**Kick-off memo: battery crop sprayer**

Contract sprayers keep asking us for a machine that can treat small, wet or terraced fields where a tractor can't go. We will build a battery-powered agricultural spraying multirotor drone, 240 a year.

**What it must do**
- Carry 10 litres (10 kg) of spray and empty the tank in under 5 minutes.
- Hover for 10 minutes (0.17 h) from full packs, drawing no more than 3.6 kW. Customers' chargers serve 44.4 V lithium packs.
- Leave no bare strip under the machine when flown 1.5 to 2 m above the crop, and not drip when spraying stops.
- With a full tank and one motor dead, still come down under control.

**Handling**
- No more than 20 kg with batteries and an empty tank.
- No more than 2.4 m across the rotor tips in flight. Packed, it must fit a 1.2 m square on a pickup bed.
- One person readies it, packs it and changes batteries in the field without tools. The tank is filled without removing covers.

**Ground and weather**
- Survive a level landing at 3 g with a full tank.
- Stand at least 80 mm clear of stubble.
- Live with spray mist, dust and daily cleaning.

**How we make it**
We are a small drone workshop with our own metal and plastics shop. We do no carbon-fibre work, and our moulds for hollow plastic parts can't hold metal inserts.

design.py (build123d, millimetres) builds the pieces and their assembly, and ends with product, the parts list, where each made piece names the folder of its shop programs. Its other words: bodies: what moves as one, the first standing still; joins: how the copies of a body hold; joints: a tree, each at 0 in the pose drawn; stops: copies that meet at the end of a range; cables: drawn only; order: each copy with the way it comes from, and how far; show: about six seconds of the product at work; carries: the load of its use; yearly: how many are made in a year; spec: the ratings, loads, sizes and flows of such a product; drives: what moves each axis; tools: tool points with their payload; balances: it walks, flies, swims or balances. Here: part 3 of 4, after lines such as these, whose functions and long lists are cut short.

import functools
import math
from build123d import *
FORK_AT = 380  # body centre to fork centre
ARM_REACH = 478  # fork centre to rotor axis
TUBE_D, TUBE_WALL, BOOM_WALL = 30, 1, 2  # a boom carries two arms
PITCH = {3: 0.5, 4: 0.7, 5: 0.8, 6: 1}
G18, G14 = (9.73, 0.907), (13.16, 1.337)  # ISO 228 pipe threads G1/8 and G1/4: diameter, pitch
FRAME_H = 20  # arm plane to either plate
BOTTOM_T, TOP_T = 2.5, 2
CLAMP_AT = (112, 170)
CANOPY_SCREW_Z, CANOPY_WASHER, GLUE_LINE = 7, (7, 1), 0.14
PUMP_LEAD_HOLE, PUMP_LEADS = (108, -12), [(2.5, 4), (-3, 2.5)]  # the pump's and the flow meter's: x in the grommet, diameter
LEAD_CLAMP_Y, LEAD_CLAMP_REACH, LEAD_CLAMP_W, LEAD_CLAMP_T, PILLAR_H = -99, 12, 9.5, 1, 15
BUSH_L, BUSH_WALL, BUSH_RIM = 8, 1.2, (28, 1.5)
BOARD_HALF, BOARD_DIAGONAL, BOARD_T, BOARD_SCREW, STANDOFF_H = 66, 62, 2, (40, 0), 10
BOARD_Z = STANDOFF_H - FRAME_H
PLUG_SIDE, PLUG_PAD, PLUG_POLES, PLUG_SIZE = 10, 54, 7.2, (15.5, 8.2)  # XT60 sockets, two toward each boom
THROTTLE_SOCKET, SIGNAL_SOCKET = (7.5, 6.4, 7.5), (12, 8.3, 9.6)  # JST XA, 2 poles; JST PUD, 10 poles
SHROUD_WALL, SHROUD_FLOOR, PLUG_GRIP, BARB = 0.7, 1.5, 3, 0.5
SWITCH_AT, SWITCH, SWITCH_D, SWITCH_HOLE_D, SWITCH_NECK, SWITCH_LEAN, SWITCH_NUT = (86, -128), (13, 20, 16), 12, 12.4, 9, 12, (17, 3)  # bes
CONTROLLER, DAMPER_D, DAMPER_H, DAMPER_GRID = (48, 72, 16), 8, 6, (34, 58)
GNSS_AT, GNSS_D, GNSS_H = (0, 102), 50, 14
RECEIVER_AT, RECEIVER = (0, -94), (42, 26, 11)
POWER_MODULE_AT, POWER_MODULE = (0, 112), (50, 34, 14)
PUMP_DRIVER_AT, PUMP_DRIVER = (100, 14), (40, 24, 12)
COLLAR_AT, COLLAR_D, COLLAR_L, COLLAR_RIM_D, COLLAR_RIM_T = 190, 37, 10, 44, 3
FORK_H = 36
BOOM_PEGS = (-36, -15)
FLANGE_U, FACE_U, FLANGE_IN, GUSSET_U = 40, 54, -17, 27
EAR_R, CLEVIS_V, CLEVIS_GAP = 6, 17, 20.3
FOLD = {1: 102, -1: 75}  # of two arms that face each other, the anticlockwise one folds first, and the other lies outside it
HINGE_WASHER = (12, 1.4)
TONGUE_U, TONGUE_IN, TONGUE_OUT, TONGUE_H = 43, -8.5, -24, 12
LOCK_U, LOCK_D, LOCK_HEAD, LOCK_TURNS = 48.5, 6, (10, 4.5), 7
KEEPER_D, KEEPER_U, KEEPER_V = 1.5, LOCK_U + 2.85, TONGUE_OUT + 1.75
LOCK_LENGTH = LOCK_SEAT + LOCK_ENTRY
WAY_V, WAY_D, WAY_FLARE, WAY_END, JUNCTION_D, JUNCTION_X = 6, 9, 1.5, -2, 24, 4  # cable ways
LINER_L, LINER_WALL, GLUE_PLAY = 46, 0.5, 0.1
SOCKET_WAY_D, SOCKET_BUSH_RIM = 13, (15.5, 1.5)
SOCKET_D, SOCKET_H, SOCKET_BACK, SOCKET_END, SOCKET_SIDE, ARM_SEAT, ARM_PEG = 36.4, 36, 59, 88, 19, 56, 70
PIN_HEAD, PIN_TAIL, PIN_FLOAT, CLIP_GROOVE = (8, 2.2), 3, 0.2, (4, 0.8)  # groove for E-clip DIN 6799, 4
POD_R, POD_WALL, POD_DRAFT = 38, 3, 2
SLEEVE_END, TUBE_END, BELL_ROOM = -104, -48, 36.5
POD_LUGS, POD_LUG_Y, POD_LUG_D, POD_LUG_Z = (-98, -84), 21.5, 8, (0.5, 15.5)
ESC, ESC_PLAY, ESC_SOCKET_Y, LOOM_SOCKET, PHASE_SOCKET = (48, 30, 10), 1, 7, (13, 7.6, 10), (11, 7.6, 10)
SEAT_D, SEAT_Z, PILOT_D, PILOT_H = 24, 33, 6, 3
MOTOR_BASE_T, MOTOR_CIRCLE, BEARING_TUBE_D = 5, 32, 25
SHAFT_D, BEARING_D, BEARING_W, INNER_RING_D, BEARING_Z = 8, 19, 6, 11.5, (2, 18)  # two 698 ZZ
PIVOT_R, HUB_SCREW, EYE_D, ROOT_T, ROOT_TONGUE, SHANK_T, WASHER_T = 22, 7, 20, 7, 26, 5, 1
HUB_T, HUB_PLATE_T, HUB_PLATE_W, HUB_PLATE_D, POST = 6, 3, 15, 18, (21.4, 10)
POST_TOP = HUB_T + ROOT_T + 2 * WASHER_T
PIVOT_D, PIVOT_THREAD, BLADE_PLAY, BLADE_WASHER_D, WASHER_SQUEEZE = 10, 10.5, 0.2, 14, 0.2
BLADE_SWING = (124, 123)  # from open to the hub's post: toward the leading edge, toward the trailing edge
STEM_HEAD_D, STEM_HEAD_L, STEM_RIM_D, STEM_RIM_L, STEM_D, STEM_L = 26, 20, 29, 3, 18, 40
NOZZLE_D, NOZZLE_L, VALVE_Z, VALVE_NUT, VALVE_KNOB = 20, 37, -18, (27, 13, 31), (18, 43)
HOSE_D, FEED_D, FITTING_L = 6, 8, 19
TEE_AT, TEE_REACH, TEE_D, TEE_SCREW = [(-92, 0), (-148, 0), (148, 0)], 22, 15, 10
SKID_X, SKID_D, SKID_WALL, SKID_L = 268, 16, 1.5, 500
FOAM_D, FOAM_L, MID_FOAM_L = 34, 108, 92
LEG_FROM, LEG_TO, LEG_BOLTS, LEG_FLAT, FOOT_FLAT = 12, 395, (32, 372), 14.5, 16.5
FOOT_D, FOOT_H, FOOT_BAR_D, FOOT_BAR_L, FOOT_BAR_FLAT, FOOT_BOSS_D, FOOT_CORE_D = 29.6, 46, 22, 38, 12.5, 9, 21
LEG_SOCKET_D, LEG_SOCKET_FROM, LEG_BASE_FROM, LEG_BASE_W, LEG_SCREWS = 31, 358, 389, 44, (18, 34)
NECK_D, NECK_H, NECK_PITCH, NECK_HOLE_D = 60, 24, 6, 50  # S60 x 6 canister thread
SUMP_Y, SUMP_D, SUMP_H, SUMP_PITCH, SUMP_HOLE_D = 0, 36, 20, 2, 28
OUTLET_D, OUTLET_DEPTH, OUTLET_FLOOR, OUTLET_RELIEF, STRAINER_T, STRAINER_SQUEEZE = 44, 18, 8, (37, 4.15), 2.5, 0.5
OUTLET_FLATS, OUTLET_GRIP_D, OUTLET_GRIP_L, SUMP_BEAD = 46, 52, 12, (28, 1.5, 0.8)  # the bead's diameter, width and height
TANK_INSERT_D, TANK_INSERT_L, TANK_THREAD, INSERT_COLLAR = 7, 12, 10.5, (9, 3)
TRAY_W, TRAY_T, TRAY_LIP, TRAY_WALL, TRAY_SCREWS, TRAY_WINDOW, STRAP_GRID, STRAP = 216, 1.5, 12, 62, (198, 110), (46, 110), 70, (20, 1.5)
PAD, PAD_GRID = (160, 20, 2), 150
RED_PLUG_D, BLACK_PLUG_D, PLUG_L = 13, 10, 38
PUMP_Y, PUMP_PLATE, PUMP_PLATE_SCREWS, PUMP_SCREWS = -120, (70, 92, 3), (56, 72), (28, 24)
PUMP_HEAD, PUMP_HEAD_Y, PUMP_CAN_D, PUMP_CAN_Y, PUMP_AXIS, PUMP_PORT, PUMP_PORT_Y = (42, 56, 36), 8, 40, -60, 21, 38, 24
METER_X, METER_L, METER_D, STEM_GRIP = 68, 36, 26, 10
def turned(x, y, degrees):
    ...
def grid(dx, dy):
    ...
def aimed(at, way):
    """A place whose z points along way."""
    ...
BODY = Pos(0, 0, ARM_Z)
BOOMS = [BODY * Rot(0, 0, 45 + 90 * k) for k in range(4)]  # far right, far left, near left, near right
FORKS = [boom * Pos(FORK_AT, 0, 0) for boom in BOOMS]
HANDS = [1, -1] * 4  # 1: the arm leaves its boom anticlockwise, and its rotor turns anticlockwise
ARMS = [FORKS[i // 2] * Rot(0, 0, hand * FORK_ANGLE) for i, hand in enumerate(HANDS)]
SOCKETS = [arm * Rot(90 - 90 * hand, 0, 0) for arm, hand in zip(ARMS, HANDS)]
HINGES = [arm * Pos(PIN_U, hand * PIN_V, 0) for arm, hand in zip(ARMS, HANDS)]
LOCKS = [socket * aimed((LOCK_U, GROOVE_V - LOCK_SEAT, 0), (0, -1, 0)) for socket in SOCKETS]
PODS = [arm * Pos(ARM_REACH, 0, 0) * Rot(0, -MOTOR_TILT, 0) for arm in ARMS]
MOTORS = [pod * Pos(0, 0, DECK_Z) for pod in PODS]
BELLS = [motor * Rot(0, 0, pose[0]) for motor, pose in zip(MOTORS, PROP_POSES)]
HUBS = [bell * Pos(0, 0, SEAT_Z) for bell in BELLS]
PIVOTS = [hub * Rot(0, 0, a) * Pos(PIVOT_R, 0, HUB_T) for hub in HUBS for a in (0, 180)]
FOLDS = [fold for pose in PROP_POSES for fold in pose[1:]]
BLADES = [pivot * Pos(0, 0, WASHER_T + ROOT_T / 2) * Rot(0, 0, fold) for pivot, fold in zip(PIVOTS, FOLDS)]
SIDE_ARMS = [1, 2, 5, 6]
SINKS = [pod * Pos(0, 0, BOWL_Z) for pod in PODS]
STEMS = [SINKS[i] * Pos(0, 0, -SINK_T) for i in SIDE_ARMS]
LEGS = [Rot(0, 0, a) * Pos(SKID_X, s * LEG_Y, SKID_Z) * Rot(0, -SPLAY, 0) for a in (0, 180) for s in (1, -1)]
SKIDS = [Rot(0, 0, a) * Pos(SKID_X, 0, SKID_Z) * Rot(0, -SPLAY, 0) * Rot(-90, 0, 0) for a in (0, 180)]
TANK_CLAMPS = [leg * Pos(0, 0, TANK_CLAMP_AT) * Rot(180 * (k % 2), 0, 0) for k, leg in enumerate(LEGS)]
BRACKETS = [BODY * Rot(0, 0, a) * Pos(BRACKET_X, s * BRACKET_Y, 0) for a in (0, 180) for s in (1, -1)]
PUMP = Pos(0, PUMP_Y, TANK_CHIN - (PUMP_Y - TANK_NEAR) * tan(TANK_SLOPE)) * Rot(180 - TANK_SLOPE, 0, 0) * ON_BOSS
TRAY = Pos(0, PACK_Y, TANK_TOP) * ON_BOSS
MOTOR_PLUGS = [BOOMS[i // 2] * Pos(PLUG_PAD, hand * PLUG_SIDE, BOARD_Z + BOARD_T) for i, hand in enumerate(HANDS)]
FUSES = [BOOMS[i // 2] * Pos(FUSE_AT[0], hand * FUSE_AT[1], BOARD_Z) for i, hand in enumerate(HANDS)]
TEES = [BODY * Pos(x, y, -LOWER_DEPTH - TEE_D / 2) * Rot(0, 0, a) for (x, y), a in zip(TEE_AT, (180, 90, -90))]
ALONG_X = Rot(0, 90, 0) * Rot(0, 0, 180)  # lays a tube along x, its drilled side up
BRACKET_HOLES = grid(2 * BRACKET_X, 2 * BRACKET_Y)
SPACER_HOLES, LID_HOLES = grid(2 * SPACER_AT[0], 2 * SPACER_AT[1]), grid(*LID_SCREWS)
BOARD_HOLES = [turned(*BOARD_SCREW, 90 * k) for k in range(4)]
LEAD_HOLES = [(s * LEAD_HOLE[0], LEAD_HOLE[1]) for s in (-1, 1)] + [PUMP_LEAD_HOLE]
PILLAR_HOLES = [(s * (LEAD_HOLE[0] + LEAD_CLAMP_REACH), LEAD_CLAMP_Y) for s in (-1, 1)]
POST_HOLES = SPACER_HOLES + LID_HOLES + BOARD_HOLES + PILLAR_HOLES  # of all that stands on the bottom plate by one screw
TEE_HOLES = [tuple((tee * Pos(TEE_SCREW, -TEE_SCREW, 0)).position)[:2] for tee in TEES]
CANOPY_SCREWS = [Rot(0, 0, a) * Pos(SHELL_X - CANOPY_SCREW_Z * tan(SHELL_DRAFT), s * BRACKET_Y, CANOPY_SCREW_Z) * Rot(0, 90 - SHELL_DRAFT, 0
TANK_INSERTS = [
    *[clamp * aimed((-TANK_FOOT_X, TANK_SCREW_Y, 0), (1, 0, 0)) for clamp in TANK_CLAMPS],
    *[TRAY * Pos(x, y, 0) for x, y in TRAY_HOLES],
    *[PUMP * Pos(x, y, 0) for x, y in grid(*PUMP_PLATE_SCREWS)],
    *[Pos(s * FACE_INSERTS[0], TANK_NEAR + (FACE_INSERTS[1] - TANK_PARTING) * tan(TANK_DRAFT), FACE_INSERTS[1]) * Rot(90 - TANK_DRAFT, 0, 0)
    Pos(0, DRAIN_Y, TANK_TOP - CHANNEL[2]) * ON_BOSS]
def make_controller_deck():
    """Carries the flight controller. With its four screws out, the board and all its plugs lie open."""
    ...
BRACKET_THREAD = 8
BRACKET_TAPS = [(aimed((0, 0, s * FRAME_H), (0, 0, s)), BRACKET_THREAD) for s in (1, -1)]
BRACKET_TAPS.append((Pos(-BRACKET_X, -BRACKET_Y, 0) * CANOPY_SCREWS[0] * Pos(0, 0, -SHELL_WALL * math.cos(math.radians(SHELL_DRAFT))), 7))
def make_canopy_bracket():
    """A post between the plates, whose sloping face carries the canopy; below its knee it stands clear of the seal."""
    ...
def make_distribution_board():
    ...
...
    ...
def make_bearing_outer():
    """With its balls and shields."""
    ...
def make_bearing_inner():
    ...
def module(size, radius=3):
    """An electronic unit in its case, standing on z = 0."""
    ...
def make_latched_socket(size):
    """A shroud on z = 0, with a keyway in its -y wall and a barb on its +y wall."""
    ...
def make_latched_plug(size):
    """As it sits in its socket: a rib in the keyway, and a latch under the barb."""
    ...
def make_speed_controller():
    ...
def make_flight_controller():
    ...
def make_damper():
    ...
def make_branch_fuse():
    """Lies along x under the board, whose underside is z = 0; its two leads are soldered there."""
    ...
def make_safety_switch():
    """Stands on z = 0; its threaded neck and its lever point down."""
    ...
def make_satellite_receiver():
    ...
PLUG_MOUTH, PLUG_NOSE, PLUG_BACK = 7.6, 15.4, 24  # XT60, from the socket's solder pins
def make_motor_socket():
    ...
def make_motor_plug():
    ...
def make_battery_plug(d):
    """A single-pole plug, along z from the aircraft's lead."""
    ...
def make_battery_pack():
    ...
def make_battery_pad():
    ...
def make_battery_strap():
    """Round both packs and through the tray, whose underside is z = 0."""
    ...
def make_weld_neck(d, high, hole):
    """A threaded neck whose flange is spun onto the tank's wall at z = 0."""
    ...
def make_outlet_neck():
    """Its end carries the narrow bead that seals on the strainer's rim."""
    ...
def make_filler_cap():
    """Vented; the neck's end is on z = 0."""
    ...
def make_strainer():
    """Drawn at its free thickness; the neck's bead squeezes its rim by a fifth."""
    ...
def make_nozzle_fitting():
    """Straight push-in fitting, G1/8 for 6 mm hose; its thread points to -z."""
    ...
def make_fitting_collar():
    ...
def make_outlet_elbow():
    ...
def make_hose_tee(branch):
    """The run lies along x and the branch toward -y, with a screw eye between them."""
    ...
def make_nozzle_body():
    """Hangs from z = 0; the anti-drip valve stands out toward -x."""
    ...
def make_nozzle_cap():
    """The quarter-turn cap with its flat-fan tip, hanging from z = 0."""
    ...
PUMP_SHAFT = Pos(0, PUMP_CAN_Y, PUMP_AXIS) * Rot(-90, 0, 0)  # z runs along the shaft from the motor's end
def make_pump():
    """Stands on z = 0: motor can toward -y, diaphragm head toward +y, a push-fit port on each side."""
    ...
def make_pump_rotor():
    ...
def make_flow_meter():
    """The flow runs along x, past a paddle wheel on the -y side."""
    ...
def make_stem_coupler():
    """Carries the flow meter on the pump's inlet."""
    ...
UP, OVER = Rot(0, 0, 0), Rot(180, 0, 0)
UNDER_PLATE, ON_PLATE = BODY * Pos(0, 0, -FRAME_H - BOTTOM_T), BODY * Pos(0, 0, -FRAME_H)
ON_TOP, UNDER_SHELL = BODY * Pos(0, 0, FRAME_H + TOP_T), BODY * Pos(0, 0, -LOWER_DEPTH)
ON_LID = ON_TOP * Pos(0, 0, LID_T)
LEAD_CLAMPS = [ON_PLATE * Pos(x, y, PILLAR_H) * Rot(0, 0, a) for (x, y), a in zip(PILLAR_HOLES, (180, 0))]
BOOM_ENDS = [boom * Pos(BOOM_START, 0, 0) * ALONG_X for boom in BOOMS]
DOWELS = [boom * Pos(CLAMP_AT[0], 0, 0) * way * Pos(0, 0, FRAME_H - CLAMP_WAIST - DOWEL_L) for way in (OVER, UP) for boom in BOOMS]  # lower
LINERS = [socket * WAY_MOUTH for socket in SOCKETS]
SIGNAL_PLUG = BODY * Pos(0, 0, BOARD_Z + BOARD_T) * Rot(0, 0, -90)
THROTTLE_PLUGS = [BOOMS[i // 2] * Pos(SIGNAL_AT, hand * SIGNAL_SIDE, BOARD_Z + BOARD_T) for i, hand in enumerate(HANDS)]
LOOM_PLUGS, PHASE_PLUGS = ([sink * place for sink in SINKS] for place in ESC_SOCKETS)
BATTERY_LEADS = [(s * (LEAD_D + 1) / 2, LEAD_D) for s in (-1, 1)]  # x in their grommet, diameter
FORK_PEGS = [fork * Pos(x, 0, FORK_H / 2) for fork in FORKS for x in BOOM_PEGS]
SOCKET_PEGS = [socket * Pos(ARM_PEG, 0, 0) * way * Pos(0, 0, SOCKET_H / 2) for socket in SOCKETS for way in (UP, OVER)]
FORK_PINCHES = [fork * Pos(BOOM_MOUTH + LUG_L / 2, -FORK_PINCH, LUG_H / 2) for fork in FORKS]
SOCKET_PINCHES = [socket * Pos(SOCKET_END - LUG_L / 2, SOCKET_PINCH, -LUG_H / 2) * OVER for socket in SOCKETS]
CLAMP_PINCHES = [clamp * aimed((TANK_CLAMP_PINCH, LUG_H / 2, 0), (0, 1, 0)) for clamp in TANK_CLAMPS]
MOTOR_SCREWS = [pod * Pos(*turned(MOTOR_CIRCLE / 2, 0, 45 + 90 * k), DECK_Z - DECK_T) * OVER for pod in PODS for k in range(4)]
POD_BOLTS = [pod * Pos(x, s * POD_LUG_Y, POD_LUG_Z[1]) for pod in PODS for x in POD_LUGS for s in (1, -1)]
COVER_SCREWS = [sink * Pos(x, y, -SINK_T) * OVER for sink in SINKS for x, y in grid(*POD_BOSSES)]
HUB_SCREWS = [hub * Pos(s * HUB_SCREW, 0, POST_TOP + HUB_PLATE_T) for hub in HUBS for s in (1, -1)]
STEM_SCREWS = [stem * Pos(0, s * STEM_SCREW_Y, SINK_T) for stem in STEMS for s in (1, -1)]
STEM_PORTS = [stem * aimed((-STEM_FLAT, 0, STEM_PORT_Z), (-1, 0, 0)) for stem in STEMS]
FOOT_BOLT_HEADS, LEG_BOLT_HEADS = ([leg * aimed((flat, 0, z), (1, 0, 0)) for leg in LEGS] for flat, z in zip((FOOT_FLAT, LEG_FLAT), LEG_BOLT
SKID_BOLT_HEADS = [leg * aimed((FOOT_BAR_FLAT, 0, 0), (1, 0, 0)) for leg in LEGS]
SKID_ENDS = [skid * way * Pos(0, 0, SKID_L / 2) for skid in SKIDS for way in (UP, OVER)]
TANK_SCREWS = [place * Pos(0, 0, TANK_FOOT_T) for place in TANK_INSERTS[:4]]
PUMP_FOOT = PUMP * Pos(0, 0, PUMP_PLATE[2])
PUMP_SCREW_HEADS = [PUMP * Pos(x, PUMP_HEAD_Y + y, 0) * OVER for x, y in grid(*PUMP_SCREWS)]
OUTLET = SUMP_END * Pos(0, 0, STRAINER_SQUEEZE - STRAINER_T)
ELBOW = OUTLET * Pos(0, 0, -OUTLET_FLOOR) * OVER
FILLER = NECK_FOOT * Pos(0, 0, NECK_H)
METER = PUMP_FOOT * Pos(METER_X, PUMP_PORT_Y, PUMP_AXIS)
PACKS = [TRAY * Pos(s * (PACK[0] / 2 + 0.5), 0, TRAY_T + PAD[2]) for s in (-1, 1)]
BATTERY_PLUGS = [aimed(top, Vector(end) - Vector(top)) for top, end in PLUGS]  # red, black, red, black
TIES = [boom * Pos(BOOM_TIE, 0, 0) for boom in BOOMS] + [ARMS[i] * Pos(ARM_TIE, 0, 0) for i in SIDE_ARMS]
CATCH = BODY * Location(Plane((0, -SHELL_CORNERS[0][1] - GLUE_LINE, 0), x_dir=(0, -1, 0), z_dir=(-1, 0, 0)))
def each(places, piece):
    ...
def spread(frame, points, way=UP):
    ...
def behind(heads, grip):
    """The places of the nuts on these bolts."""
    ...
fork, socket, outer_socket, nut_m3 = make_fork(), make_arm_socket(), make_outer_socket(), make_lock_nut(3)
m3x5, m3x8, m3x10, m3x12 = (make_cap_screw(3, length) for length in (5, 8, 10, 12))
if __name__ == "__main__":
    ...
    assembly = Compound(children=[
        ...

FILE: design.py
        *each(BRACKETS, make_canopy_bracket()),  # Canopy bracket
        *each(spread(ON_PLATE, SPACER_HOLES + LID_HOLES), make_spacer()),  # Plate spacer
        *each(spread(ON_TOP, SPACER_HOLES + BRACKET_HOLES) + spread(UNDER_PLATE, POST_HOLES, OVER), m3x8),  # Plate screw
        ON_TOP * make_controller_deck(),  # Controller deck-1
        *each(spread(ON_LID, LID_HOLES), m3x10),  # Deck screw
        *each(spread(UNDER_SHELL, BRACKET_HOLES, OVER), m3x10),  # Shell screw
        BODY * make_canopy(),  # Canopy-1
        BODY * make_lower_shell(),  # Lower shell-1
        ON_PLATE * Pos(*SWITCH_AT, 0) * make_safety_switch(),  # Safety switch-1
        UNDER_SHELL * Pos(*SWITCH_AT, 0) * OVER * hexagon(*SWITCH_NUT, SWITCH_D),  # Switch nut-1
        *each([BODY, BODY * Rot(0, 0, 180)], make_seam_seal(0)),  # Side seal
        *each([BODY, BODY * Rot(0, 0, 180)], make_seam_seal(90)),  # End seal
        *each([BODY * place * Pos(0, 0, CANOPY_WASHER[1]) for place in CANOPY_SCREWS], make_button_screw(3, 8)),  # Canopy screw
        *each([BODY * place for place in CANOPY_SCREWS], make_canopy_washer()),  # Canopy washer
        CATCH * make_canopy_catch(),  # Canopy catch-1
        *each(spread(ON_PLATE, BOARD_HOLES), make_standoff()),  # Board standoff
        BODY * Pos(0, 0, BOARD_Z) * make_distribution_board(),  # Distribution board-1
        *each(FUSES, make_branch_fuse()),  # Branch fuse
        *each(spread(BODY * Pos(0, 0, BOARD_Z + BOARD_T), BOARD_HOLES), make_cap_screw(3, 6)),  # Board screw
        *each(MOTOR_PLUGS, make_motor_socket()),  # Motor socket
        *each(MOTOR_PLUGS, make_motor_plug()),  # Motor plug
        SIGNAL_PLUG * make_latched_socket(SIGNAL_SOCKET),  # Signal socket-1
        SIGNAL_PLUG * make_latched_plug(SIGNAL_SOCKET),  # Signal plug-1
        *each(THROTTLE_PLUGS, make_latched_socket(THROTTLE_SOCKET)),  # Throttle socket
        *each(THROTTLE_PLUGS, make_latched_plug(THROTTLE_SOCKET)),  # Throttle plug
        *each(spread(UNDER_PLATE, LEAD_HOLES[:2]), make_grommet(BATTERY_LEADS)),  # Lead grommet
        UNDER_PLATE * Pos(*PUMP_LEAD_HOLE, 0) * make_grommet(PUMP_LEADS),  # Pump lead grommet-1
        *each(spread(ON_PLATE, PILLAR_HOLES), make_pillar()),  # Clamp pillar
        *each(LEAD_CLAMPS, make_lead_clamp()),  # Lead clamp
        *each([clamp * Pos(0, 0, 2 * LEAD_CLAMP_T) for clamp in LEAD_CLAMPS], m3x8),  # Lead clamp screw
        ON_PLATE * Pos(*POWER_MODULE_AT, 0) * module(POWER_MODULE),  # Power module-1
        ON_PLATE * Pos(*PUMP_DRIVER_AT, 0) * module(PUMP_DRIVER),  # Pump driver-1
        *each(spread(ON_LID, grid(*DAMPER_GRID)), make_damper()),  # Damper
        ON_LID * Pos(0, 0, DAMPER_H) * make_flight_controller(),  # Flight controller-1
        ON_TOP * Pos(*GNSS_AT, 0) * make_satellite_receiver(),  # Satellite receiver-1
        ON_TOP * Pos(*RECEIVER_AT, 0) * module(RECEIVER),  # Radio receiver-1
        *each(BOOM_ENDS, make_boom()),  # Boom
        *each(BOOM_ENDS, make_bush(TUBE_D - 2 * BOOM_WALL, BUSH_L, BUSH_RIM)),  # Boom bush
        *each([boom * Pos(COLLAR_AT, 0, 0) * ALONG_X for boom in BOOMS], make_boom_collar()),  # Boom collar
        *each(FORKS[:2], fork),  # Black fork
        *each(FORKS[2:], fork),  # Red fork
        *each(LINERS, make_cable_liner()),  # Cable liner
        *each(SOCKETS[0:4:2], socket),  # Black arm socket
        *each(SOCKETS[4:8:2], socket),  # Red arm socket
        *each(SOCKETS[1:4:2], outer_socket),  # Black outer socket
        *each(SOCKETS[5:8:2], outer_socket),  # Red outer socket
        *each([place * aimed((ARM_SEAT, WAY_V, 0), (-1, 0, 0)) for place in SOCKETS], make_bush(SOCKET_WAY_D, ARM_SEAT - FACE_U, SOCKET_BUSH_RIM)),  # Socket bush
        *each(FORK_PEGS + SOCKET_PEGS, m3x5),  # Pegging screw
        *each(FORK_PINCHES + SOCKET_PINCHES + CLAMP_PINCHES, m3x12),  # Pinch screw
        *each([hinge * Pos(0, 0, FORK_H / 2) for hinge in HINGES], make_hinge_pin()),  # Hinge pin
        *each([hinge * way * Pos(0, 0, CLEVIS_GAP / 2 - HINGE_WASHER[1]) for hinge in HINGES for way in (UP, OVER)], make_hinge_washer()),  # Hinge washer
        *each([hinge * Pos(0, 0, -FORK_H / 2 - PIN_FLOAT) * Rot(0, 0, -90 * hand) * OVER for hinge, hand in zip(HINGES, HANDS)], make_e_clip()),  # Pin clip
        *each(LOCKS, make_lock_screw()),  # Lock screw
        *each(LOCKS, make_lock_spring()),  # Lock spring
        *each([place * Pos(KEEPER_U, KEEPER_V, -TONGUE_H / 2) for place in SOCKETS], make_keeper_pin()),  # Keeper pin
        *each([arm * Pos(ARM_SEAT, 0, 0) * ALONG_X for arm in ARMS], make_arm_tube()),  # Arm tube
        *each(PODS, make_motor_mount()),  # Motor mount
        *each(PODS, make_mount_cover()),  # Mount cover
        *each(POD_BOLTS, make_cap_screw(3, 20)),  # Mount bolt
        *each(behind(POD_BOLTS, POD_LUG_Z[1] - POD_LUG_Z[0]), nut_m3),  # Mount nut
        *each(COVER_SCREWS, make_tapping_screw(16)),  # Cover screw
        *each(SINKS, make_heat_sink()),  # Heat sink
        *each(SINKS, make_speed_controller()),  # Speed controller
        *each(LOOM_PLUGS, make_latched_plug(LOOM_SOCKET)),  # Loom plug
        *each(PHASE_PLUGS, make_latched_plug(PHASE_SOCKET)),  # Phase plug
        *each(MOTORS, make_motor_base()),  # Motor base
        *each(MOTORS, make_motor_stator()),  # Motor stator
        *each([motor * Pos(0, 0, z) for motor in MOTORS for z in BEARING_Z], make_bearing_outer()),  # Motor bearing outer ring
        *each([motor * Pos(0, 0, z) for motor in MOTORS for z in BEARING_Z], make_bearing_inner()),  # Motor bearing inner ring
        *each(BELLS, make_motor_bell()),  # Motor bell
        *each(MOTOR_SCREWS, m3x8),  # Motor screw
        *each(HUBS, make_hub()),  # Hub
        *each([hub * Pos(0, 0, POST_TOP) for hub in HUBS], make_hub_plate()),  # Hub plate
        *each(HUB_SCREWS, make_cap_screw(3, 25)),  # Hub screw
        *each([pivot * Pos(0, 0, POST_TOP - HUB_T + HUB_PLATE_T) for pivot in PIVOTS], make_cap_screw(4, 12)),  # Blade screw
        *each(PIVOTS, make_blade_washer()),  # Blade washer
        *each([pivot * Pos(0, 0, WASHER_T + ROOT_T - WASHER_SQUEEZE) for pivot in PIVOTS], make_friction_washer()),  # Friction washer
        *each([blade for k, blade in enumerate(BLADES) if HANDS[k // 2] > 0], make_blade_ccw()),  # Blade CCW
        *each([blade for k, blade in enumerate(BLADES) if HANDS[k // 2] < 0], make_blade_cw()),  # Blade CW
        *each(STEMS, make_nozzle_stem()),  # Nozzle stem
        *each(STEM_SCREWS, make_sunk_screw(10)),  # Stem screw
        *each(STEM_PORTS, make_nozzle_fitting()),  # Nozzle fitting
        *each([port * Pos(0, 0, FITTING_L - 2.5) for port in STEM_PORTS], make_fitting_collar()),  # Fitting collar
        *each([stem * Pos(0, 0, -STEM_L) for stem in STEMS], make_nozzle_body()),  # Nozzle body
        *each([stem * Pos(0, 0, -STEM_L - NOZZLE_L) for stem in STEMS], make_nozzle_cap()),  # Nozzle cap
        *each(TIES, make_cable_tie()),  # Cable tie
        TEES[0] * make_hose_tee(FEED_D),  # Feed tee-1
        *each(TEES[1:], make_hose_tee(HOSE_D)),  # Hose tee
        *each(spread(UNDER_SHELL * Pos(0, 0, -TEE_D), TEE_HOLES, OVER), make_cap_screw(3, 25)),  # Tee bolt
        *each(spread(ON_PLATE, TEE_HOLES), nut_m3),  # Tee nut
        *each(LEGS, make_leg_socket()),  # Leg socket
        *each([leg * LEG_SOCKET_TOP * Pos(x, y, BOTTOM_T) for leg in LEGS for x, y in grid(*LEG_SCREWS)], m3x10),  # Leg socket screw
        *each([leg * Pos(0, 0, LEG_FROM) for leg in LEGS], make_leg()),  # Leg
        *each(LEGS, make_skid_tee()),  # Skid tee
        *each(LEG_BOLT_HEADS, make_cap_screw(4, 35)),  # Leg bolt
        *each(FOOT_BOLT_HEADS, make_cap_screw(4, 40)),  # Foot bolt
        *each(behind(FOOT_BOLT_HEADS, 2 * FOOT_FLAT) + behind(LEG_BOLT_HEADS, 2 * LEG_FLAT), make_lock_nut(4)),  # Leg nut
        *each([skid * Pos(0, 0, -SKID_L / 2) for skid in SKIDS], make_skid()),  # Skid
        *each(SKID_BOLT_HEADS, make_cap_screw(3, 30)),  # Skid bolt
        *each(behind(SKID_BOLT_HEADS, 2 * FOOT_BAR_FLAT), nut_m3),  # Skid nut
        *each([end * Pos(0, 0, 2 - FOAM_L) for end in SKID_ENDS], make_end_sleeve()),  # End sleeve
        *each([skid * Pos(0, 0, -MID_FOAM_L / 2) for skid in SKIDS], make_middle_sleeve()),  # Middle sleeve
        *each(SKID_ENDS, make_skid_plug()),  # Skid plug
        *each(TANK_CLAMPS, make_tank_clamp()),  # Tank clamp
        Pos(0, 0, 0) * make_tank(),  # Tank-1
        *each(TANK_INSERTS, make_insert_boss()),  # Insert boss
        *each(TANK_INSERTS, make_tank_insert()),  # Tank insert
        *each(TANK_SCREWS, make_cap_screw(5, 12)),  # Tank screw
        NECK_FOOT * make_weld_neck(NECK_D, NECK_H, NECK_HOLE_D),  # Filler neck-1

        SUMP_FOOT * make_outlet_neck(),  # Outlet neck-1
        FILLER * make_filler_cap(),  # Filler cap-1
        OUTLET * make_strainer(),  # Strainer-1
        OUTLET * make_outlet_cap(),  # Outlet cap-1
        ELBOW * make_outlet_elbow(),  # Outlet elbow-1
        PUMP * make_pump_plate(),  # Pump plate-1
        PUMP_FOOT * make_pump(),  # Pump-1
        PUMP_FOOT * PUMP_SHAFT * make_pump_rotor(),  # Pump rotor-1
        *each(PUMP_SCREW_HEADS, make_sunk_screw(10)),  # Pump screw
        PUMP_FOOT * Pos(PUMP_PORT - STEM_GRIP, PUMP_PORT_Y, PUMP_AXIS) * ALONG_X * make_stem_coupler(),  # Stem coupler-1
        METER * make_flow_meter(),  # Flow meter-1
        TRAY * make_battery_tray(),  # Battery tray-1
        *each([place * Pos(0, 0, TRAY_T if k < 4 else PUMP_PLATE[2]) for k, place in enumerate(TANK_INSERTS[4:12])], make_button_screw(5, 10)),  # Insert screw
        *each([TRAY * Pos(0, s * PAD_GRID / 2, TRAY_T) for s in (-1, 1)], make_battery_pad()),  # Battery pad
        *each(PACKS, make_battery_pack()),  # Battery pack
        *each([TRAY * Pos(0, s * STRAP_GRID / 2, 0) for s in (-1, 1)], make_battery_strap()),  # Battery strap
        *each(BATTERY_PLUGS[::2], make_battery_plug(RED_PLUG_D)),  # Red battery plug
        *each(BATTERY_PLUGS[1::2], make_battery_plug(BLACK_PLUG_D)),  # Black battery plug
    ])


# ======== the product
def point(frame, x=0, y=0, z=0):
    return [round(v, 3) for v in (frame * Pos(x, y, z)).position]


def way(frame, x=0, y=0, z=1):
    return [round(v, 5) for v in ((frame * Pos(x, y, z)).position - frame.position).normalized()]


def copies(name, count, block=0):
    """The names of a block of copies."""
    return [f"{name}-{block * count + k + 1}" for k in range(count)]


def made(folder, material, finish, **more):
    return {"folder": folder, "material": material, "finish": finish, **more}


def bought(name, material, finish, grams, **more):
    return {"bought": name, "material": material, "finish": finish, "grams": grams, **more}


def screw(name):
    return {"bought": name, "material": "stainless steel A2", "finish": "blackened steel"}


def locked(name):
    return screw(name + " A2 with locking patch")


def thread(male, d, pitch, start, end):
    return {"male": male, "d": d, "pitch": pitch, "from": list(start), "to": list(end)}


AIRFRAME = "aluminium 6061-T6"  # drawn tube and sheet
LAMINATE = "phenolic laminate"  # for two small plates that carry no flight load
NYLON = "PA6-GF30"
RED, BLACK, CARBON, WHITE, NATURAL = "#d8403c anodised aluminium", "#1c1d20 anodised aluminium", "#202226 plastic", "#f4f3f0 plastic", "#ddd5c0 plastic"
MOTOR = "brushless outrunner motor 6215, 170 KV, 44.4 V, 40 A, 1600 W"
NOZZLE = "anti-drip spray nozzle G1/8 with O-ring, quarter-turn cap and flat-fan tip 110-015, 0.6 l/min at 3 bar"
FITTING = "straight push-fit hose connector for liquids, G1/8 with O-ring to 6 mm hose, 10 bar"
WELD_BOSS = "blind spin-weld tank fitting, polyethylene, with moulded-in knurled brass thread M5"
PUMP_UNIT = "diaphragm pump with brushless motor 12 V 45 W, 3.5 l/min, 5 bar"
LOCK_TAP = [thread(False, LOCK_D, PITCH[LOCK_D], (LOCK_U, TONGUE_OUT, 0), (LOCK_U, TONGUE_IN, 0))]

PIECES = {
    "Bottom plate": made("bottom_plate", AIRFRAME, BLACK),
    "Top plate": made("top_plate", AIRFRAME, BLACK),
    "Controller deck": made("controller_deck", LAMINATE, CARBON),
    "Boom clamp": made("boom_clamp", "aluminium 6061-T6", BLACK),
    "Canopy bracket": made("canopy_bracket", "aluminium 6061-T6", "anodised aluminium", threads=[thread(False, 3, PITCH[3], point(place), point(place, z=-depth)) for place, depth in BRACKET_TAPS]),
    "Canopy": made("canopy", "ASA", WHITE),
    "Lower shell": made("lower_shell", "ASA", WHITE),
    "Canopy catch": made("canopy_catch", "ASA", WHITE),
    "Distribution board": made("distribution_board", "FR4", "black"),
    "Boom": made("boom", AIRFRAME, BLACK),
    "Boom collar": made("boom_collar", "rubber EPDM", "black rubber"),
    "Black fork": made("fork", "aluminium 7075-T6", BLACK),
    "Red fork": made("fork", "aluminium 7075-T6", RED),
    "Black arm socket": made("arm_socket", "aluminium 7075-T6", BLACK, threads=LOCK_TAP),
    "Red arm socket": made("arm_socket", "aluminium 7075-T6", RED, threads=LOCK_TAP),
    "Black outer socket": made("outer_socket", "aluminium 7075-T6", BLACK, threads=LOCK_TAP),
    "Red outer socket": made("outer_socket", "aluminium 7075-T6", RED, threads=LOCK_TAP),
    "Hinge pin": made("hinge_pin", "stainless steel 420", "blackened steel"),
    "Lock screw": made("lock_screw", "stainless steel 420", "blackened steel", threads=[thread(True, LOCK_D, PITCH[LOCK_D], (0, 0, -LOCK_NECK), (0, 0, -LOCK_THREAD))]),
    "Arm tube": made("arm_tube", AIRFRAME, "#5a5c60 anodised aluminium"),
    "Motor mount": made("motor_mount", NYLON, "black plastic"),
    "Mount cover": made("mount_cover", NYLON, "black plastic"),
    "Heat sink": made("heat_sink", "aluminium A380", "black paint"),
    "Hub": made("hub", "aluminium 7075-T6", BLACK),
    "Hub plate": made("hub_plate", "aluminium 7075-T6", BLACK),
    "Blade CCW": made("blade_ccw", NYLON, "#2b2e33 plastic"),
    "Blade CW": made("blade_cw", NYLON, "#2b2e33 plastic"),
    "Nozzle stem": made("nozzle_stem", "acetal (POM)", "black plastic"),
    "Leg socket": made("leg_socket", "aluminium 6061-T6", BLACK),
    "Leg": made("leg", AIRFRAME, BLACK),
    "Skid tee": made("skid_tee", NYLON, "black plastic"),
    "Skid": made("skid", "aluminium 6061-T6", "anodised aluminium"),
    "End sleeve": made("end_sleeve", "foam", "black foam"),
    "Middle sleeve": made("middle_sleeve", "foam", "black foam"),
    "Tank clamp": made("tank_clamp", "aluminium 6061-T6", BLACK),
    "Tank": made("tank", "HDPE", NATURAL),
    "Outlet cap": made("outlet_cap", "acetal (POM)", "black plastic", threads=[thread(False, SUMP_D, SUMP_PITCH, (0, 0, OUTLET_DEPTH), (0, 0, OUTLET_RELIEF[1]))]),
    "Pump plate": made("pump_plate", LAMINATE, CARBON),
    "Battery tray": made("battery_tray", "aluminium 5052-H32", BLACK),
    "Clamp bolt": screw("ISO4762 M3x50"), "Mount bolt": screw("ISO4762 M3x20"), "Tee bolt": screw("ISO4762 M3x25"), "Skid bolt": screw("ISO4762 M3x30"),
    "Leg bolt": screw("ISO4762 M4x35"), "Foot bolt": screw("ISO4762 M4x40"), "Cover screw": screw("TAPPING 2.9x16"), "Stem screw": screw("ISO10642 M3x10"), "Pump screw": screw("ISO10642 M3x10"),
    **{name: locked("ISO4762 M3x8") for name in ("Plate screw", "Lead clamp screw", "Motor screw")},
    **{name: locked("ISO4762 M3x10") for name in ("Shell screw", "Deck screw", "Leg socket screw")},
    "Canopy screw": locked("ISO7380 M3x8"), "Board screw": locked("ISO4762 M3x6"), "Pegging screw": locked("ISO4762 M3x5"), "Pinch screw": locked("ISO4762 M3x12"),
    "Hub screw": locked("ISO4762 M3x25"), "Blade screw": locked("ISO4762 M4x12"), "Tank screw": locked("ISO4762 M5x12"), "Insert screw": locked("ISO7380 M5x10"),
    **{name: screw("ISO10511 M3") for name in ("Clamp nut", "Mount nut", "Tee nut", "Skid nut")}, "Leg nut": screw("ISO10511 M4"),
    "Pin clip": screw("DIN6799 4"), "Boom dowel": {"bought": "ISO2338 4x8", "material": "stainless steel A2"},
    "Lock spring": bought("curved spring washer 6.4 x 12 x 0.3, 1.2 high when free, stainless", "stainless spring steel 301", "blackened steel", 0.2),
    "Keeper pin": bought("slotted spring pin ISO 8752 1.5 x 12, stainless", "stainless steel A2", "steel", 0.1),
    "Hinge washer": bought("NBR washer 5.3 x 12 x 1.4, 80 Shore A", "rubber NBR", "black rubber", 0.15),
    "Blade washer": bought("PTFE washer 10.2 x 14 x 1", "PTFE", WHITE, 0.16),
    "Plate spacer": bought("hexagon standoff M3 x 40, female-female, 5.5 across flats, aluminium", "aluminium", BLACK, 2.3,
                           threads=[thread(False, 3, PITCH[3], (0, 0, z), (0, 0, FRAME_H)) for z in (0, 2 * FRAME_H)]),
    "Board standoff": bought("brass board pillar M3 x 10, tapped through, 5.5 across flats", "brass", "brass", 1.7, threads=[thread(False, 3, PITCH[3], (0, 0, 0), (0, 0, STANDOFF_H))]),
    "Clamp pillar": bought("brass board pillar M3 x 15, tapped through, 5.5 across flats", "brass", "brass", 2.5, threads=[thread(False, 3, PITCH[3], (0, 0, 0), (0, 0, PILLAR_H))]),
    "Tank insert": bought(WELD_BOSS, "brass", "brass", 2.8, threads=[thread(False, 5, PITCH[5], (0, 0, 0), (0, 0, -TANK_THREAD))]),
    "Insert boss": bought(WELD_BOSS, "HDPE", NATURAL, 1.6),
    "Canopy washer": bought("EPDM washer 3.2 x 7 x 1", "rubber EPDM", "white rubber", 0.05),
    "Friction washer": bought("EPDM washer 10.2 x 14 x 1.2, 50 Shore A, with a 0.2 mm PTFE face", "rubber EPDM", "black rubber", 0.1),
    "Cable liner": bought("flared nylon sleeve 9 x 8 x 46, cable bush", "pa66", "black plastic", 0.7),
    "Boom bush": bought("open nylon cable bush for a 26 mm hole", "pa66", "black plastic", 1.1),
    "Socket bush": bought("open nylon cable bush for a 13 mm hole, 2 mm panel", "pa66", "black plastic", 0.3),
    **{name: bought(f"self-adhesive T-section seal strip 9 x 2.5, closed-cell EPDM foam, cut to {length} mm", "foam", "black foam", grams, flexible=True)
       for name, length, grams in (("Side seal", 248, 0.8), ("End seal", 262, 0.9))},
    "Lead clamp": bought("nylon P-clip 9.5 mm, cable clamp for strain relief", "pa66", "black plastic", 0.6, flexible=True),
    **{name: bought("closed rubber membrane grommet for a 20 mm hole, 2.5 mm panel, IP67", "rubber EPDM", "black rubber", 1.8, flexible=True) for name in ("Lead grommet", "Pump lead grommet")},
    "Skid plug": bought("tube end plug or cap, plug for tube dia. 16 x 1-2", "polyethylene", "black plastic", 1),
    "Cable tie": bought("cable tie 2.5 x 160, nylon, 80 N", "pa66", "natural white nylon", 0.4, flexible=True),
    "Motor base": bought(MOTOR, "aluminium 7075", BLACK, 45, threads=[thread(False, 3, PITCH[3], (x, y, 0), (x, y, MOTOR_BASE_T)) for x, y in (turned(MOTOR_CIRCLE / 2, 0, 45 + 90 * k) for k in range(4))]),
    "Motor stator": bought(MOTOR, "copper on silicon steel", "copper", 165),
    "Motor bearing outer ring": bought(MOTOR, "bearing steel", "steel", 5),
    "Motor bearing inner ring": bought(MOTOR, "bearing steel", "steel", 2),
    "Motor bell": bought(MOTOR, "aluminium and steel", BLACK, 126, threads=[thread(False, 3, PITCH[3], (s * HUB_SCREW, 0, SEAT_Z), (s * HUB_SCREW, 0, SEAT_Z - BRACKET_THREAD)) for s in (1, -1)]),
    "Speed controller": bought("brushless speed controller 60 A, 6 to 14 cells, potted, with flat cooling base and keyed sockets", "aluminium", BLACK, 56),
    "Loom plug": bought("keyed latching plug for crimp contacts, 2 poles 40 A and 2 signal poles", "pa66", "black plastic", 2.5),
    "Phase plug": bought("keyed latching plug for crimp contacts, 3 poles 40 A", "pa66", "black plastic", 2.5),
    "Signal socket": bought("JST B10B-PUDSS shrouded board socket, 10 poles", "pa66", WHITE, 0.7),
    "Signal plug": bought("JST PUDP-10V-S keyed latching plug, 10 poles", "pa66", WHITE, 0.7),
    "Throttle socket": bought("JST B02B-XASK-1 shrouded board socket, 2 poles", "pa66", WHITE, 0.3),
    "Throttle plug": bought("JST XAP-02V-1 keyed latching plug, 2 poles", "pa66", WHITE, 0.3),
    "Motor socket": bought("XT60PW-F board socket, 60 A", "pa66", "yellow plastic", 3.5),
    "Motor plug": bought("XT60 cable plug, 60 A", "pa66", "yellow plastic", 3.5),
    "Branch fuse": bought("ceramic fuse 6.3 x 32, 30 A, for 60 V DC or more, 5 kA breaking capacity, with solder leads", "ceramic", WHITE, 3),
    "Safety switch": bought("sealed toggle switch IP67, two positions, M12 x 1 neck", "pa66", "black plastic", 15, threads=[thread(True, SWITCH_D, 1, (0, 0, 0), (0, 0, -SWITCH_NECK))]),
    "Switch nut": bought("sealing nut M12 x 1, 17 across flats, with a moulded rubber ring that also locks it", "stainless steel A2", "blackened steel", 3.2,
                         threads=[thread(False, SWITCH_D, 1, (0, 0, 0), (0, 0, SWITCH_NUT[1]))]),
    "Red battery plug": bought("AS150 anti-spark connector pair, 150 A, 200 A peak, red", "pa66", "#a01822 plastic", 14),
    "Black battery plug": bought("AS150 connector pair, 150 A, 200 A peak, black", "pa66", "black plastic", 12),
    "Battery pack": bought("lithium polymer battery pack 12S 44.4 V 8 Ah 15C for parallel use, with balancing, protection and thermistor", "lithium polymer cells", "#303236 plastic", 2050),
    "Battery pad": bought("self-adhesive anti-slip strip 20 x 160 x 2, silicone", "silicone", "black rubber", 7),
    "Battery strap": bought("hook-and-loop battery strap 20 x 600", "fabric", "black fabric", 11, flexible=True),
    "Flight controller": bought("flight controller for spraying drones, 5 V 4 W, with gyroscopes, accelerometers, barometer and safety switch input", "aluminium", BLACK, 87),
    "Damper": bought("self-adhesive silicone damper 8 x 6", "silicone", "blue rubber", 0.3),
    "Satellite receiver": bought("GNSS receiver with compass, 5 V 0.5 W", "abs", "black plastic", 45),
    "Radio receiver": bought("2.4 GHz radio receiver with data link, 5 V 1 W", "abs", "black plastic", 16),
    "Power module": bought("power module, 12 to 60 V in, 5 V 3 A out, fused, with voltage sensing", "aluminium", BLACK, 40),
    "Pump driver": bought("step-down pump driver, 24 to 60 V in, 12 V 5 A out, fused", "aluminium", BLACK, 32),
    "Pump": bought(PUMP_UNIT, "pa66", "black plastic", 240, threads=[thread(False, 3, PITCH[3], (x, PUMP_HEAD_Y + y, 0), (x, PUMP_HEAD_Y + y, BRACKET_THREAD)) for x, y in grid(*PUMP_SCREWS)]),
    "Pump rotor": bought(PUMP_UNIT, "steel", "steel", 70),
    "Flow meter": bought("paddle-wheel flow meter 0.3 to 6 l/min, 5 V, for 8 mm hose", "pom", "black plastic", 22),
    "Stem coupler": bought("push-fit double stem, 8 mm, 10 bar", "pom", WHITE, 1),
    "Filler neck": bought("spin-weld tank neck S60 x 6, polyethylene", "HDPE", NATURAL, 30, threads=[thread(True, NECK_D, NECK_PITCH, (0, 0, NECK_H), (0, 0, 4))]),
    "Outlet neck": bought("spin-weld tank outlet M36 x 2 with sealing bead, polyethylene", "HDPE", NATURAL, 13, threads=[thread(True, SUMP_D, SUMP_PITCH, (0, 0, SUMP_H - SUMP_BEAD[2]), (0, 0, 3))]),
    "Filler cap": bought("vented canister cap S60 x 6 with gasket", "PP", "blue plastic", 22, threads=[thread(False, NECK_D, NECK_PITCH, (0, 0, 4 - NECK_H), (0, 0, 0))]),
    "Strainer": bought("strainer gasket 36 x 2.5, EPDM with 50-mesh stainless screen", "rubber EPDM", "black rubber", 3),
    "Outlet elbow": bought("push-fit hose elbow for liquids, G1/4 with O-ring to 8 mm hose, swivelling, 10 bar", "pbt", "black plastic", 18, threads=[thread(True, *G14, (0, 0, 0), (0, 0, -7))]),
    "Feed tee": bought("push-fit reducing tee, 8 mm branch, 6 mm run, with screw eye, 10 bar", "pbt", "black plastic", 10),
    "Hose tee": bought("push-fit tee, 6 mm hose, with screw eye, 10 bar", "pbt", "black plastic", 8),
    "Nozzle fitting": bought(FITTING, "brass", "black plastic", 12, threads=[thread(True, *G18, (0, 0, 0), (0, 0, -6))]),
    "Fitting collar": bought(FITTING, "pom", "blue plastic", 0.4),
    "Nozzle body": bought(NOZZLE, "pom", "black plastic", 26, threads=[thread(True, *G18, (0, 0, 0), (0, 0, 7))]),
    "Nozzle cap": bought(NOZZLE, "pom", "#12804e plastic", 8),
}


def fork_name(k):
    return f"{('Black', 'Red')[k // 2]} fork-{k % 2 + 1}"


def socket_name(i):
    return f"{('Black', 'Red')[i // 4]} {('arm', 'outer')[i % 2]} socket-{i % 4 // 2 + 1}"


def dowelled_clamp(k):
    """The inner clamp half that carries a dowel."""
    return f"Boom clamp-{2 * k + 1}"


def blade_names(i):
    return copies("Blade CCW" if HANDS[i] > 0 else "Blade CW", 2, i // 2)


def nozzle_names(i):
    """What hangs under a side motor, and the tie that holds its hose."""
    if i not in SIDE_ARMS:
        return []
    n = SIDE_ARMS.index(i)
    return [f"{name}-{n + 1}" for name in ("Nozzle stem", "Nozzle fitting", "Fitting collar", "Nozzle body", "Nozzle cap")] + copies("Stem screw", 2, n) + [f"Cable tie-{n + 5}"]


GROMMETS = [*copies("Lead grommet", 2), "Pump lead grommet-1"]
BODIES = {"frame": ["Bottom plate-1"], "pump rotor": ["Pump rotor-1"], "filler cap": ["Filler cap-1"]}
JOINTS = [{"name": "pump", "type": "hinge", "on": "frame", "moves": "pump rotor", "at": point(PUMP_FOOT * PUMP_SHAFT), "axis": way(PUMP_FOOT * PUMP_SHAFT)},
          {"name": "filler cap", "type": "screw", "on": "frame", "moves": "filler cap", "at": point(FILLER), "axis": [0, 0, 1], "pitch": NECK_PITCH, "range": [0, 1260], "comes_out": True}]
JOINS = [*[[f"Boom clamp-{k + 1}", f"Boom-{k % 8 // 2 + 1}", "clamp"] for k in range(16)],
         *[[name, f"Boom-{k + 1}", how] for k in range(4) for name, how in ((fork_name(k), "clamp"), (f"Boom collar-{k + 1}", "press"), (f"Cable tie-{k + 1}", "tie"))],
         *[[name, fork_name(k), "glue"] for k in range(4) for name in copies("Cable liner", 2, k)],
         *[[f"Boom dowel-{k + 1}", dowelled_clamp(k), "press"] for k in range(8)],
         *[[name, "Lower shell-1", "glue"] for name in copies("Side seal", 2) + copies("End seal", 2)],
         *[[f"Boom bush-{k + 1}", f"Boom-{k + 1}", "glue"] for k in range(4)],
         *[[f"Cable tie-{n + 5}", f"Arm tube-{i + 1}", "tie"] for n, i in enumerate(SIDE_ARMS)],
         *[[f"Tank clamp-{k + 1}", f"Leg-{k + 1}", "clamp"] for k in range(4)],
         *[[f"{name}-{k + 1}", f"Skid-{k // 2 + 1}", "press"] for name in ("End sleeve", "Skid plug") for k in range(4)],
         *[[f"Middle sleeve-{k}", f"Skid-{k}", "press"] for k in (1, 2)],
         *[[name, "Tank-1", "weld"] for name in copies("Insert boss", len(TANK_INSERTS))],
         ["Signal socket-1", "Distribution board-1", "solder"], ["Signal plug-1", "Signal socket-1", "snap"],
         *[[name, "Bottom plate-1", "press"] for name in GROMMETS],  # buttoned into the plate by their grooves
         *[[name, other, "glue"] for name in copies("Damper", 4) for other in ("Controller deck-1", "Flight controller-1")],
         *[[name, "Battery tray-1", "glue"] for name in copies("Battery pad", 2)],
         *[[strap, other, "tie"] for strap in copies("Battery strap", 2) for other in ("Battery tray-1", *copies("Battery pack", 2))],
         ["Power module-1", "Bottom plate-1", "glue"], ["Pump driver-1", "Bottom plate-1", "glue"], ["Satellite receiver-1", "Top plate-1", "glue"],
         ["Radio receiver-1", "Top plate-1", "glue"],  # these four lie on adhesive foam tape, and peel off
         ["Canopy catch-1", "Canopy-1", "glue"], ["Filler neck-1", "Tank-1", "weld"], ["Outlet neck-1", "Tank-1", "weld"],
         ["Stem coupler-1", "Pump-1", "press"], ["Stem coupler-1", "Flow meter-1", "press"]]  # held by the push-fit ports' collets and sealed by their O-rings
STOPS, DRIVES = [], [{"joint": "pump", "by": ["Pump-1", "Pump rotor-1"], "rated": 0.11, "peak": 0.25, "speed": 18000}]
for i, hand in enumerate(HANDS):
    n, arm, rotor = i + 1, f"arm {i + 1}", f"rotor {i + 1}"
    BODIES[arm] = [socket_name(i), f"Lock spring-{n}", f"Pinch screw-{n + 4}", *copies("Pegging screw", 2, i + 4), *copies("Motor bearing outer ring", 2, i), *nozzle_names(i),
                   *[f"{name}-{n}" for name in ("Keeper pin", "Socket bush", "Arm tube", "Motor mount", "Mount cover", "Heat sink", "Speed controller", "Loom plug", "Phase plug", "Motor base", "Motor stator")],
                   *[copy for name in ("Mount bolt", "Mount nut", "Cover screw", "Motor screw") for copy in copies(name, 4, i)]]
    BODIES[f"lock {n}"] = [f"Lock screw-{n}"]
    BODIES[rotor] = [f"Motor bell-{n}", f"Hub-{n}", f"Hub plate-{n}", *[copy for name in ("Motor bearing inner ring", "Hub screw", "Blade screw", "Blade washer", "Friction washer") for copy in copies(name, 2, i)]]
    JOINTS += [{"name": f"fold {n}", "type": "hinge", "on": "frame", "moves": arm, "at": point(HINGES[i]), "axis": [0, 0, hand], "range": [0, FOLD[hand]],
                "after": {f"lock {n}": 360 * LOCK_TURNS}, "holds_by": [f"Lock screw-{n}", fork_name(i // 2)]},
               {"name": f"lock {n}", "type": "screw", "on": arm, "moves": f"lock {n}", "at": point(LOCKS[i]), "axis": way(LOCKS[i]), "pitch": PITCH[LOCK_D], "range": [0, 360 * LOCK_TURNS]},
               {"name": rotor, "type": "hinge", "on": arm, "moves": rotor, "at": point(MOTORS[i]), "axis": way(MOTORS[i], z=hand)}]
    for k, blade in enumerate(blade_names(i)):
        name, fold = f"blade {n}{'ab'[k]}", FOLDS[2 * i + k]
        ends = sorted([hand * BLADE_SWING[0] - fold, -hand * BLADE_SWING[1] - fold])
        STOPS += [{"joint": name, "at": end, "between": [blade, f"Hub-{n}"]} for end in ends]
        BODIES[name] = [blade]
        JOINTS.append({"name": name, "type": "hinge", "on": rotor, "moves": name, "at": point(PIVOTS[2 * i + k]), "axis": way(HUBS[i]),
                       "range": ends, "after": {f"blade {n}{'ba'[k]}": -FOLDS[2 * i + 1 - k]}, "holds_by": [f"Friction washer-{2 * i + k + 1}", blade]})
    STOPS += [{"joint": f"fold {n}", "at": angle, "between": [socket_name(i), fork_name(i // 2)]} for angle in (0, FOLD[hand])]
    STOPS.append({"joint": f"lock {n}", "at": 360 * LOCK_TURNS, "between": [f"Lock screw-{n}", f"Keeper pin-{n}"]})
    JOINS += [*[[name, f"Arm tube-{n}", "clamp"] for name in (socket_name(i), f"Motor mount-{n}", f"Mount cover-{n}")], [f"Keeper pin-{n}", socket_name(i), "press"], [f"Socket bush-{n}", socket_name(i), "glue"],
              [f"Speed controller-{n}", f"Heat sink-{n}", "glue"],  # by thermally conductive tape
              *[[f"{name} plug-{n}", f"Speed controller-{n}", "snap"] for name in ("Loom", "Phase")],
              [f"Branch fuse-{n}", "Distribution board-1", "solder"], [f"Throttle socket-{n}", "Distribution board-1", "solder"], [f"Throttle plug-{n}", f"Throttle socket-{n}", "snap"],
              [f"Motor socket-{n}", "Distribution board-1", "solder"], [f"Motor plug-{n}", f"Motor socket-{n}", "press"]]  # a plug is held by its sprung contacts
    DRIVES.append({"joint": rotor, "by": [f"Motor stator-{n}", f"Motor bell-{n}"], "rated": 1.1, "peak": 1.8, "speed": 36000})  # 0.056 N m/A: 20 A and 32 A; 6000 rpm


# ---- order of assembly
def put(names, source=(0, 0, 1), travel=60):
    return {"put": [names] if isinstance(names, str) else list(names), "from": list(source), "travel": travel}


def driven(name, places, first=0, travel=60):
    """A step for each screw or nut, along its own axis."""
    return [put(f"{name}-{first + k + 1}", way(place), travel) for k, place in enumerate(places)]


def aside(name, steps, source, travel):
    return [{"group": name, "steps": steps}, put("@" + name, source, travel)]


DOWN = (0, 0, -1)


def boom_steps(k):
    out = way(BOOMS[k], 1, 0, 0)
    steps = [{"put": [f"Boom-{k + 1}"]}, put(f"Boom bush-{k + 1}", [-v for v in out]), put(f"Boom collar-{k + 1}", out, BOOM_L), put(fork_name(k), out), put(copies("Pegging screw", 2, k)), put(f"Pinch screw-{k + 1}"),
             *[put(f"Cable liner-{i + 1}", way(ARMS[i], 1, 0, 0)) for i in (2 * k, 2 * k + 1)]]
    return aside(f"boom {k + 1}", steps, (0, 0, 1), 80)


def clamp_steps(upper):
    """The lower or the upper halves; each inner one has its dowel pressed in first."""
    steps = []
    for k in range(4 * upper, 4 * upper + 4):
        steps += aside(f"clamp half {k + 1}", [{"put": [dowelled_clamp(k)]}, put(f"Boom dowel-{k + 1}", way(DOWELS[k]), 20)], (0, 0, 1), 60)
    return steps + [put(copies("Boom clamp", 8, upper)[1::2])]


def gear_steps(side):
    legs, up, out = (2 * side, 2 * side + 1), way(LEGS[2 * side]), way(LEGS[2 * side], 1, 0, 0)
    inward, ends = [-v for v in out], [way(SKID_ENDS[k]) for k in legs]
    steps = [{"put": [f"Skid-{side + 1}"]}, put(f"Middle sleeve-{side + 1}", ends[0], SKID_L)]
    for k, end in zip(legs, ends):
        steps += [put(f"Skid tee-{k + 1}", end, SKID_L / 2), put(f"Skid bolt-{k + 1}", out), put(f"Skid nut-{k + 1}", inward), put(f"End sleeve-{k + 1}", end, 2 * FOAM_L), put(f"Skid plug-{k + 1}", end),
                  put(f"Leg-{k + 1}", up), put(f"Foot bolt-{k + 1}", out), put(f"Leg nut-{k + 1}", inward), put(f"Tank clamp-{k + 1}", up, 160), *driven("Pinch screw", CLAMP_PINCHES[k:k + 1], 12 + k, 30)]
    return aside(f"landing gear {side + 1}", steps, [-v for v in up], 60) + [put(copies("Leg bolt", 2, side), out), put(copies("Leg nut", 2, side + 2), inward, 20)]


def arm_steps(i):
    """The mount's window stays open. The motor's plug goes down through the deck, and hangs out of that window."""
    n, up, down, out = i + 1, way(PODS[i]), way(PODS[i], z=-1), way(ARMS[i], 1, 0, 0)
    motor = [f"Motor base-{n}", f"Motor stator-{n}", f"Motor bell-{n}", *copies("Motor bearing outer ring", 2, i), *copies("Motor bearing inner ring", 2, i)]
    steps = [{"put": [socket_name(i)]}, put(f"Socket bush-{n}", out), put(f"Arm tube-{n}", out), *driven("Pegging screw", SOCKET_PEGS[2 * i:2 * i + 2], 8 + 2 * i), *driven("Pinch screw", SOCKET_PINCHES[i:n], 4 + i),
             *aside(f"mount {n}", [{"put": [f"Motor mount-{n}"]}, put(motor, up), put(copies("Motor screw", 4, i), down)], up, 60),
             put(f"Mount cover-{n}", down), put(copies("Mount bolt", 4, i), up), put(copies("Mount nut", 4, i), down, 20)]
    side = way(SOCKETS[i], 0, 1, 0)
    return aside(f"arm {n}", steps, out, 60) + [put(copies("Hinge washer", 2, i), side, 20), put(f"Hinge pin-{n}"), put(f"Pin clip-{n}", side, 20),
                                                *[put(f"{name}-{n}", way(LOCKS[i]), LOCK_LENGTH + 1) for name in ("Lock spring", "Lock screw")], put(f"Keeper pin-{n}", travel=30)]


def wiring_steps(i):
    """The loom is fed from the hatch through boom, fork and arm, bare contacts first. These are then pushed into their plug, and both plugs go on the controller outside the mount."""
    n, up, down, back = i + 1, way(PODS[i]), way(PODS[i], z=-1), way(PODS[i], -1, 0, 0)
    steps = [{"put": [f"Heat sink-{n}"]}]
    if i in SIDE_ARMS:
        stem, fitting, collar, body, cap, *screws, _ = nozzle_names(i)
        steps += [*aside(f"nozzle {n}", [{"put": [stem]}, put([fitting, collar], back, 30), put([body, cap], down)], down, 30), put(screws, up)]
    steps += [put(f"Speed controller-{n}", up), put([f"Loom plug-{n}", f"Phase plug-{n}"], back, 50)]
    out, pull = Vector(way(MOTOR_PLUGS[i], 1, 0, 0)), PLUG_NOSE - PLUG_MOUTH + 1
    return [{"put": [f"Motor plug-{n}"], "path": [list(out * pull), [0, 0, 2 * PLUG_SIZE[1]], list(out * -2 * pull), [0, 0, 60]]}, put(f"Throttle plug-{n}"),
            *aside(f"controller {n}", steps, down, 60), put(copies("Cover screw", 4, i), down)]


def propeller_steps(i):
    n, up = i + 1, way(HUBS[i])
    steps = [{"put": [f"Hub-{n}"]}, put(copies("Blade washer", 2, i), up), *[put(blade, up) for blade in blade_names(i)[::-HANDS[i]]], put(copies("Friction washer", 2, i), up),
             put(f"Hub plate-{n}", up), put(copies("Blade screw", 2, i), up)]
    return aside(f"propeller {n}", steps, up, 60) + [put(copies("Hub screw", 2, i), up)]


TANK_STEPS = [{"put": ["Tank-1"]}, *[put([f"Insert boss-{k + 1}", f"Tank insert-{k + 1}"], way(place), 20) for k, place in enumerate(TANK_INSERTS)],
              put("Filler neck-1"), put("Outlet neck-1", DOWN), put("Strainer-1", DOWN), put("Outlet cap-1", DOWN), put("Outlet elbow-1", DOWN),
              *aside("pump", [{"put": ["Pump plate-1"]}, put(["Pump-1", "Pump rotor-1"], way(PUMP)), put(copies("Pump screw", 4), way(PUMP, z=-1))], way(PUMP), 60),
              put(copies("Insert screw", 4, 1), way(PUMP)), put("Battery tray-1"), put(copies("Insert screw", 4)), put(copies("Battery pad", 2)), put("Filler cap-1")]
ORDER = [{"put": ["Bottom plate-1"]}, put(copies("Board standoff", 4) + copies("Plate spacer", 8) + copies("Clamp pillar", 2)), put(copies("Plate screw", 8 + len(POST_HOLES))[8:], DOWN), put(GROMMETS),
         *aside("board", [{"put": ["Distribution board-1"]}, put([*copies("Motor socket", 8), *copies("Throttle socket", 8), "Signal socket-1"]), put(copies("Branch fuse", 8), DOWN)], (0, 0, 1), 60), put(copies("Board screw", 4)), put(["Power module-1", "Pump driver-1"]),
         put(copies("Lead clamp", 2)), put(copies("Lead clamp screw", 2)),
         put("Lower shell-1", DOWN), put(copies("Side seal", 2) + copies("End seal", 2)), put(copies("Canopy bracket", 4)), put(copies("Shell screw", 4), DOWN), put("Safety switch-1"), put("Switch nut-1", DOWN), put(copies("Leg socket", 4), DOWN), put(copies("Leg socket screw", 16)),
         put(["Feed tee-1", *copies("Hose tee", 2)], DOWN), put(copies("Tee bolt", 3), DOWN), put(copies("Tee nut", 3)),
         *clamp_steps(0), put(copies("Clamp bolt", 16), DOWN), *[step for k in range(4) for step in boom_steps(k)], *clamp_steps(1),
         put("Top plate-1"), put(copies("Clamp nut", 16)), put(copies("Plate screw", 8)),
         *gear_steps(0), *gear_steps(1), *aside("tank", TANK_STEPS, DOWN, 220), *driven("Tank screw", TANK_SCREWS, travel=30), put("Stem coupler-1", (1, 0, 0), 30), put("Flow meter-1", (1, 0, 0), 30),
         *[step for steps in (arm_steps, wiring_steps) for i in range(8) for step in steps(i)], put("Signal plug-1"),
         {"put": copies("Cable tie", 8), "in_place": "tied"},  # looms and hoses have no steps of their own
         put("Controller deck-1"), put(copies("Deck screw", 4)), put(copies("Damper", 4)), put(["Flight controller-1", "Satellite receiver-1", "Radio receiver-1"]), *[step for i in range(8) for step in propeller_steps(i)],
         {"put": copies("Battery pack", 2), "path": [[0, 0, TRAY_LIP], [0, -360, 0]]}, {"put": copies("Battery strap", 2), "in_place": "threaded"},
         put(copies("Red battery plug", 2), (0, -1, 0)), put(copies("Black battery plug", 2), (0, -1, 0)),
         put("Canopy-1", travel=80), *driven("Canopy washer", CANOPY_SCREWS, travel=20), *driven("Canopy screw", CANOPY_SCREWS, travel=20), put("Canopy catch-1", (0, -1, 0), 20)]


# ---- cables and hoses
# 44.4 V rail: two 12S 8 Ah packs in parallel, charged and changed as a pair; 81 A in hover, 210 A for seconds at full thrust.
#   Two 8 AWG lead pairs with anti-spark plugs, which are the hard disconnect; the radio disarms the motors and stops the pump, and the safety switch keeps the motors blocked.
#   Both red leads are plus and both black ones minus, so any red to any red and any black to any black is right.
# Each motor: a 30 A fuse under the board, and a 60 A sensorless speed controller in its mount; 10 A in hover and 26 A at full thrust (14 and 28 A in the phases).
#   One PUR-sheathed loom holds its 14 AWG ETFE pair, from an XT60 socket, and its throttle pair, from a latched socket beside that.
#   Three phase leads run on to the motor. There are no brakes, encoders or fans.
# 5 V rail, 3 A: power module to the flight controller, which feeds the satellite receiver, the radio receiver and the flow meter.
# 12 V rail, 5 A: pump driver to the pump, set by a signal pair from the flight controller.
ALONG, BACK, NEAR, FAR, RISING = (1, 0, 0), (-1, 0, 0), (0, -1, 0), (0, 1, 0), (0, 0, 1)
WORLD, BOARD_TOP = Pos(0, 0, 0), BOARD_Z + BOARD_T
LOOM_D, SIGNAL_D, PHASE_D, PHASE_PITCH = 6, 2, 2.5, 2.7
COIL_FROM, COIL_R, COIL_LEAD, COIL_TURNS, PHASE_LOOP = 120, 9, 72, 3, (-64, 8)
RED_WIRE, BLACK_WIRE, CLEAR_HOSE = "#b01e28 rubber", "black rubber", "#e6e6de plastic"


def on(body, frame, *steps):
    """Points of a cable, each a place and a heading in that frame."""
    return [[body, point(frame, *at), way(frame, *heading)] for at, heading in steps]


def cable(d, finish, *runs):
    return {"d": d, "finish": finish, "through": [step for run in runs for step in run]}


def slack_coil(hand):
    """The loom is heat-set to a spiral inside the arm tube. It gives the 31 mm that the fold draws out, and springs back to take them in again."""
    spots = [(COIL_FROM + COIL_LEAD * a / 360, *turned(COIL_R, 0, a)) for a in range(0, 360 * COIL_TURNS + 1, 90)]
    return [((u, hand * v, z), (COIL_LEAD / (2 * math.pi), -hand * z, v)) for u, v, z in spots]


def loom(i):
    """From the board, through boom and fork, over the fold and along the arm to the speed controller."""
    hand, arm = HANDS[i], f"arm {i + 1}"
    return cable(LOOM_D, BLACK_WIRE, on("frame", MOTOR_PLUGS[i], ((PLUG_BACK, 0, PLUG_SIZE[1] / 2), ALONG)),
                 on("frame", BOOMS[i // 2], ((CLAMP_AT[0], hand * 4, 0), ALONG), ((FORK_AT + BOOM_PEGS[1], hand * 4, 0), ALONG)),
                 on("frame", ARMS[i], ((FACE_U - LINER_L + 4, hand * WAY_V, 0), ALONG), ((FLANGE_U, hand * WAY_V, 0), ALONG)),
                 on(arm, ARMS[i], ((SOCKET_BACK, hand * WAY_V, 0), ALONG), ((SOCKET_END, hand * WAY_V, 0), ALONG), *slack_coil(hand), ((ARM_REACH + SLEEVE_END + 20, -8, -3), ALONG)),
                 on(arm, LOOM_PLUGS[i], ((0, 0, 2 * POD_R / 3 + ESC[0] / 2), DOWN), ((0, 0, LOOM_SOCKET[2] + PLUG_GRIP), DOWN)))
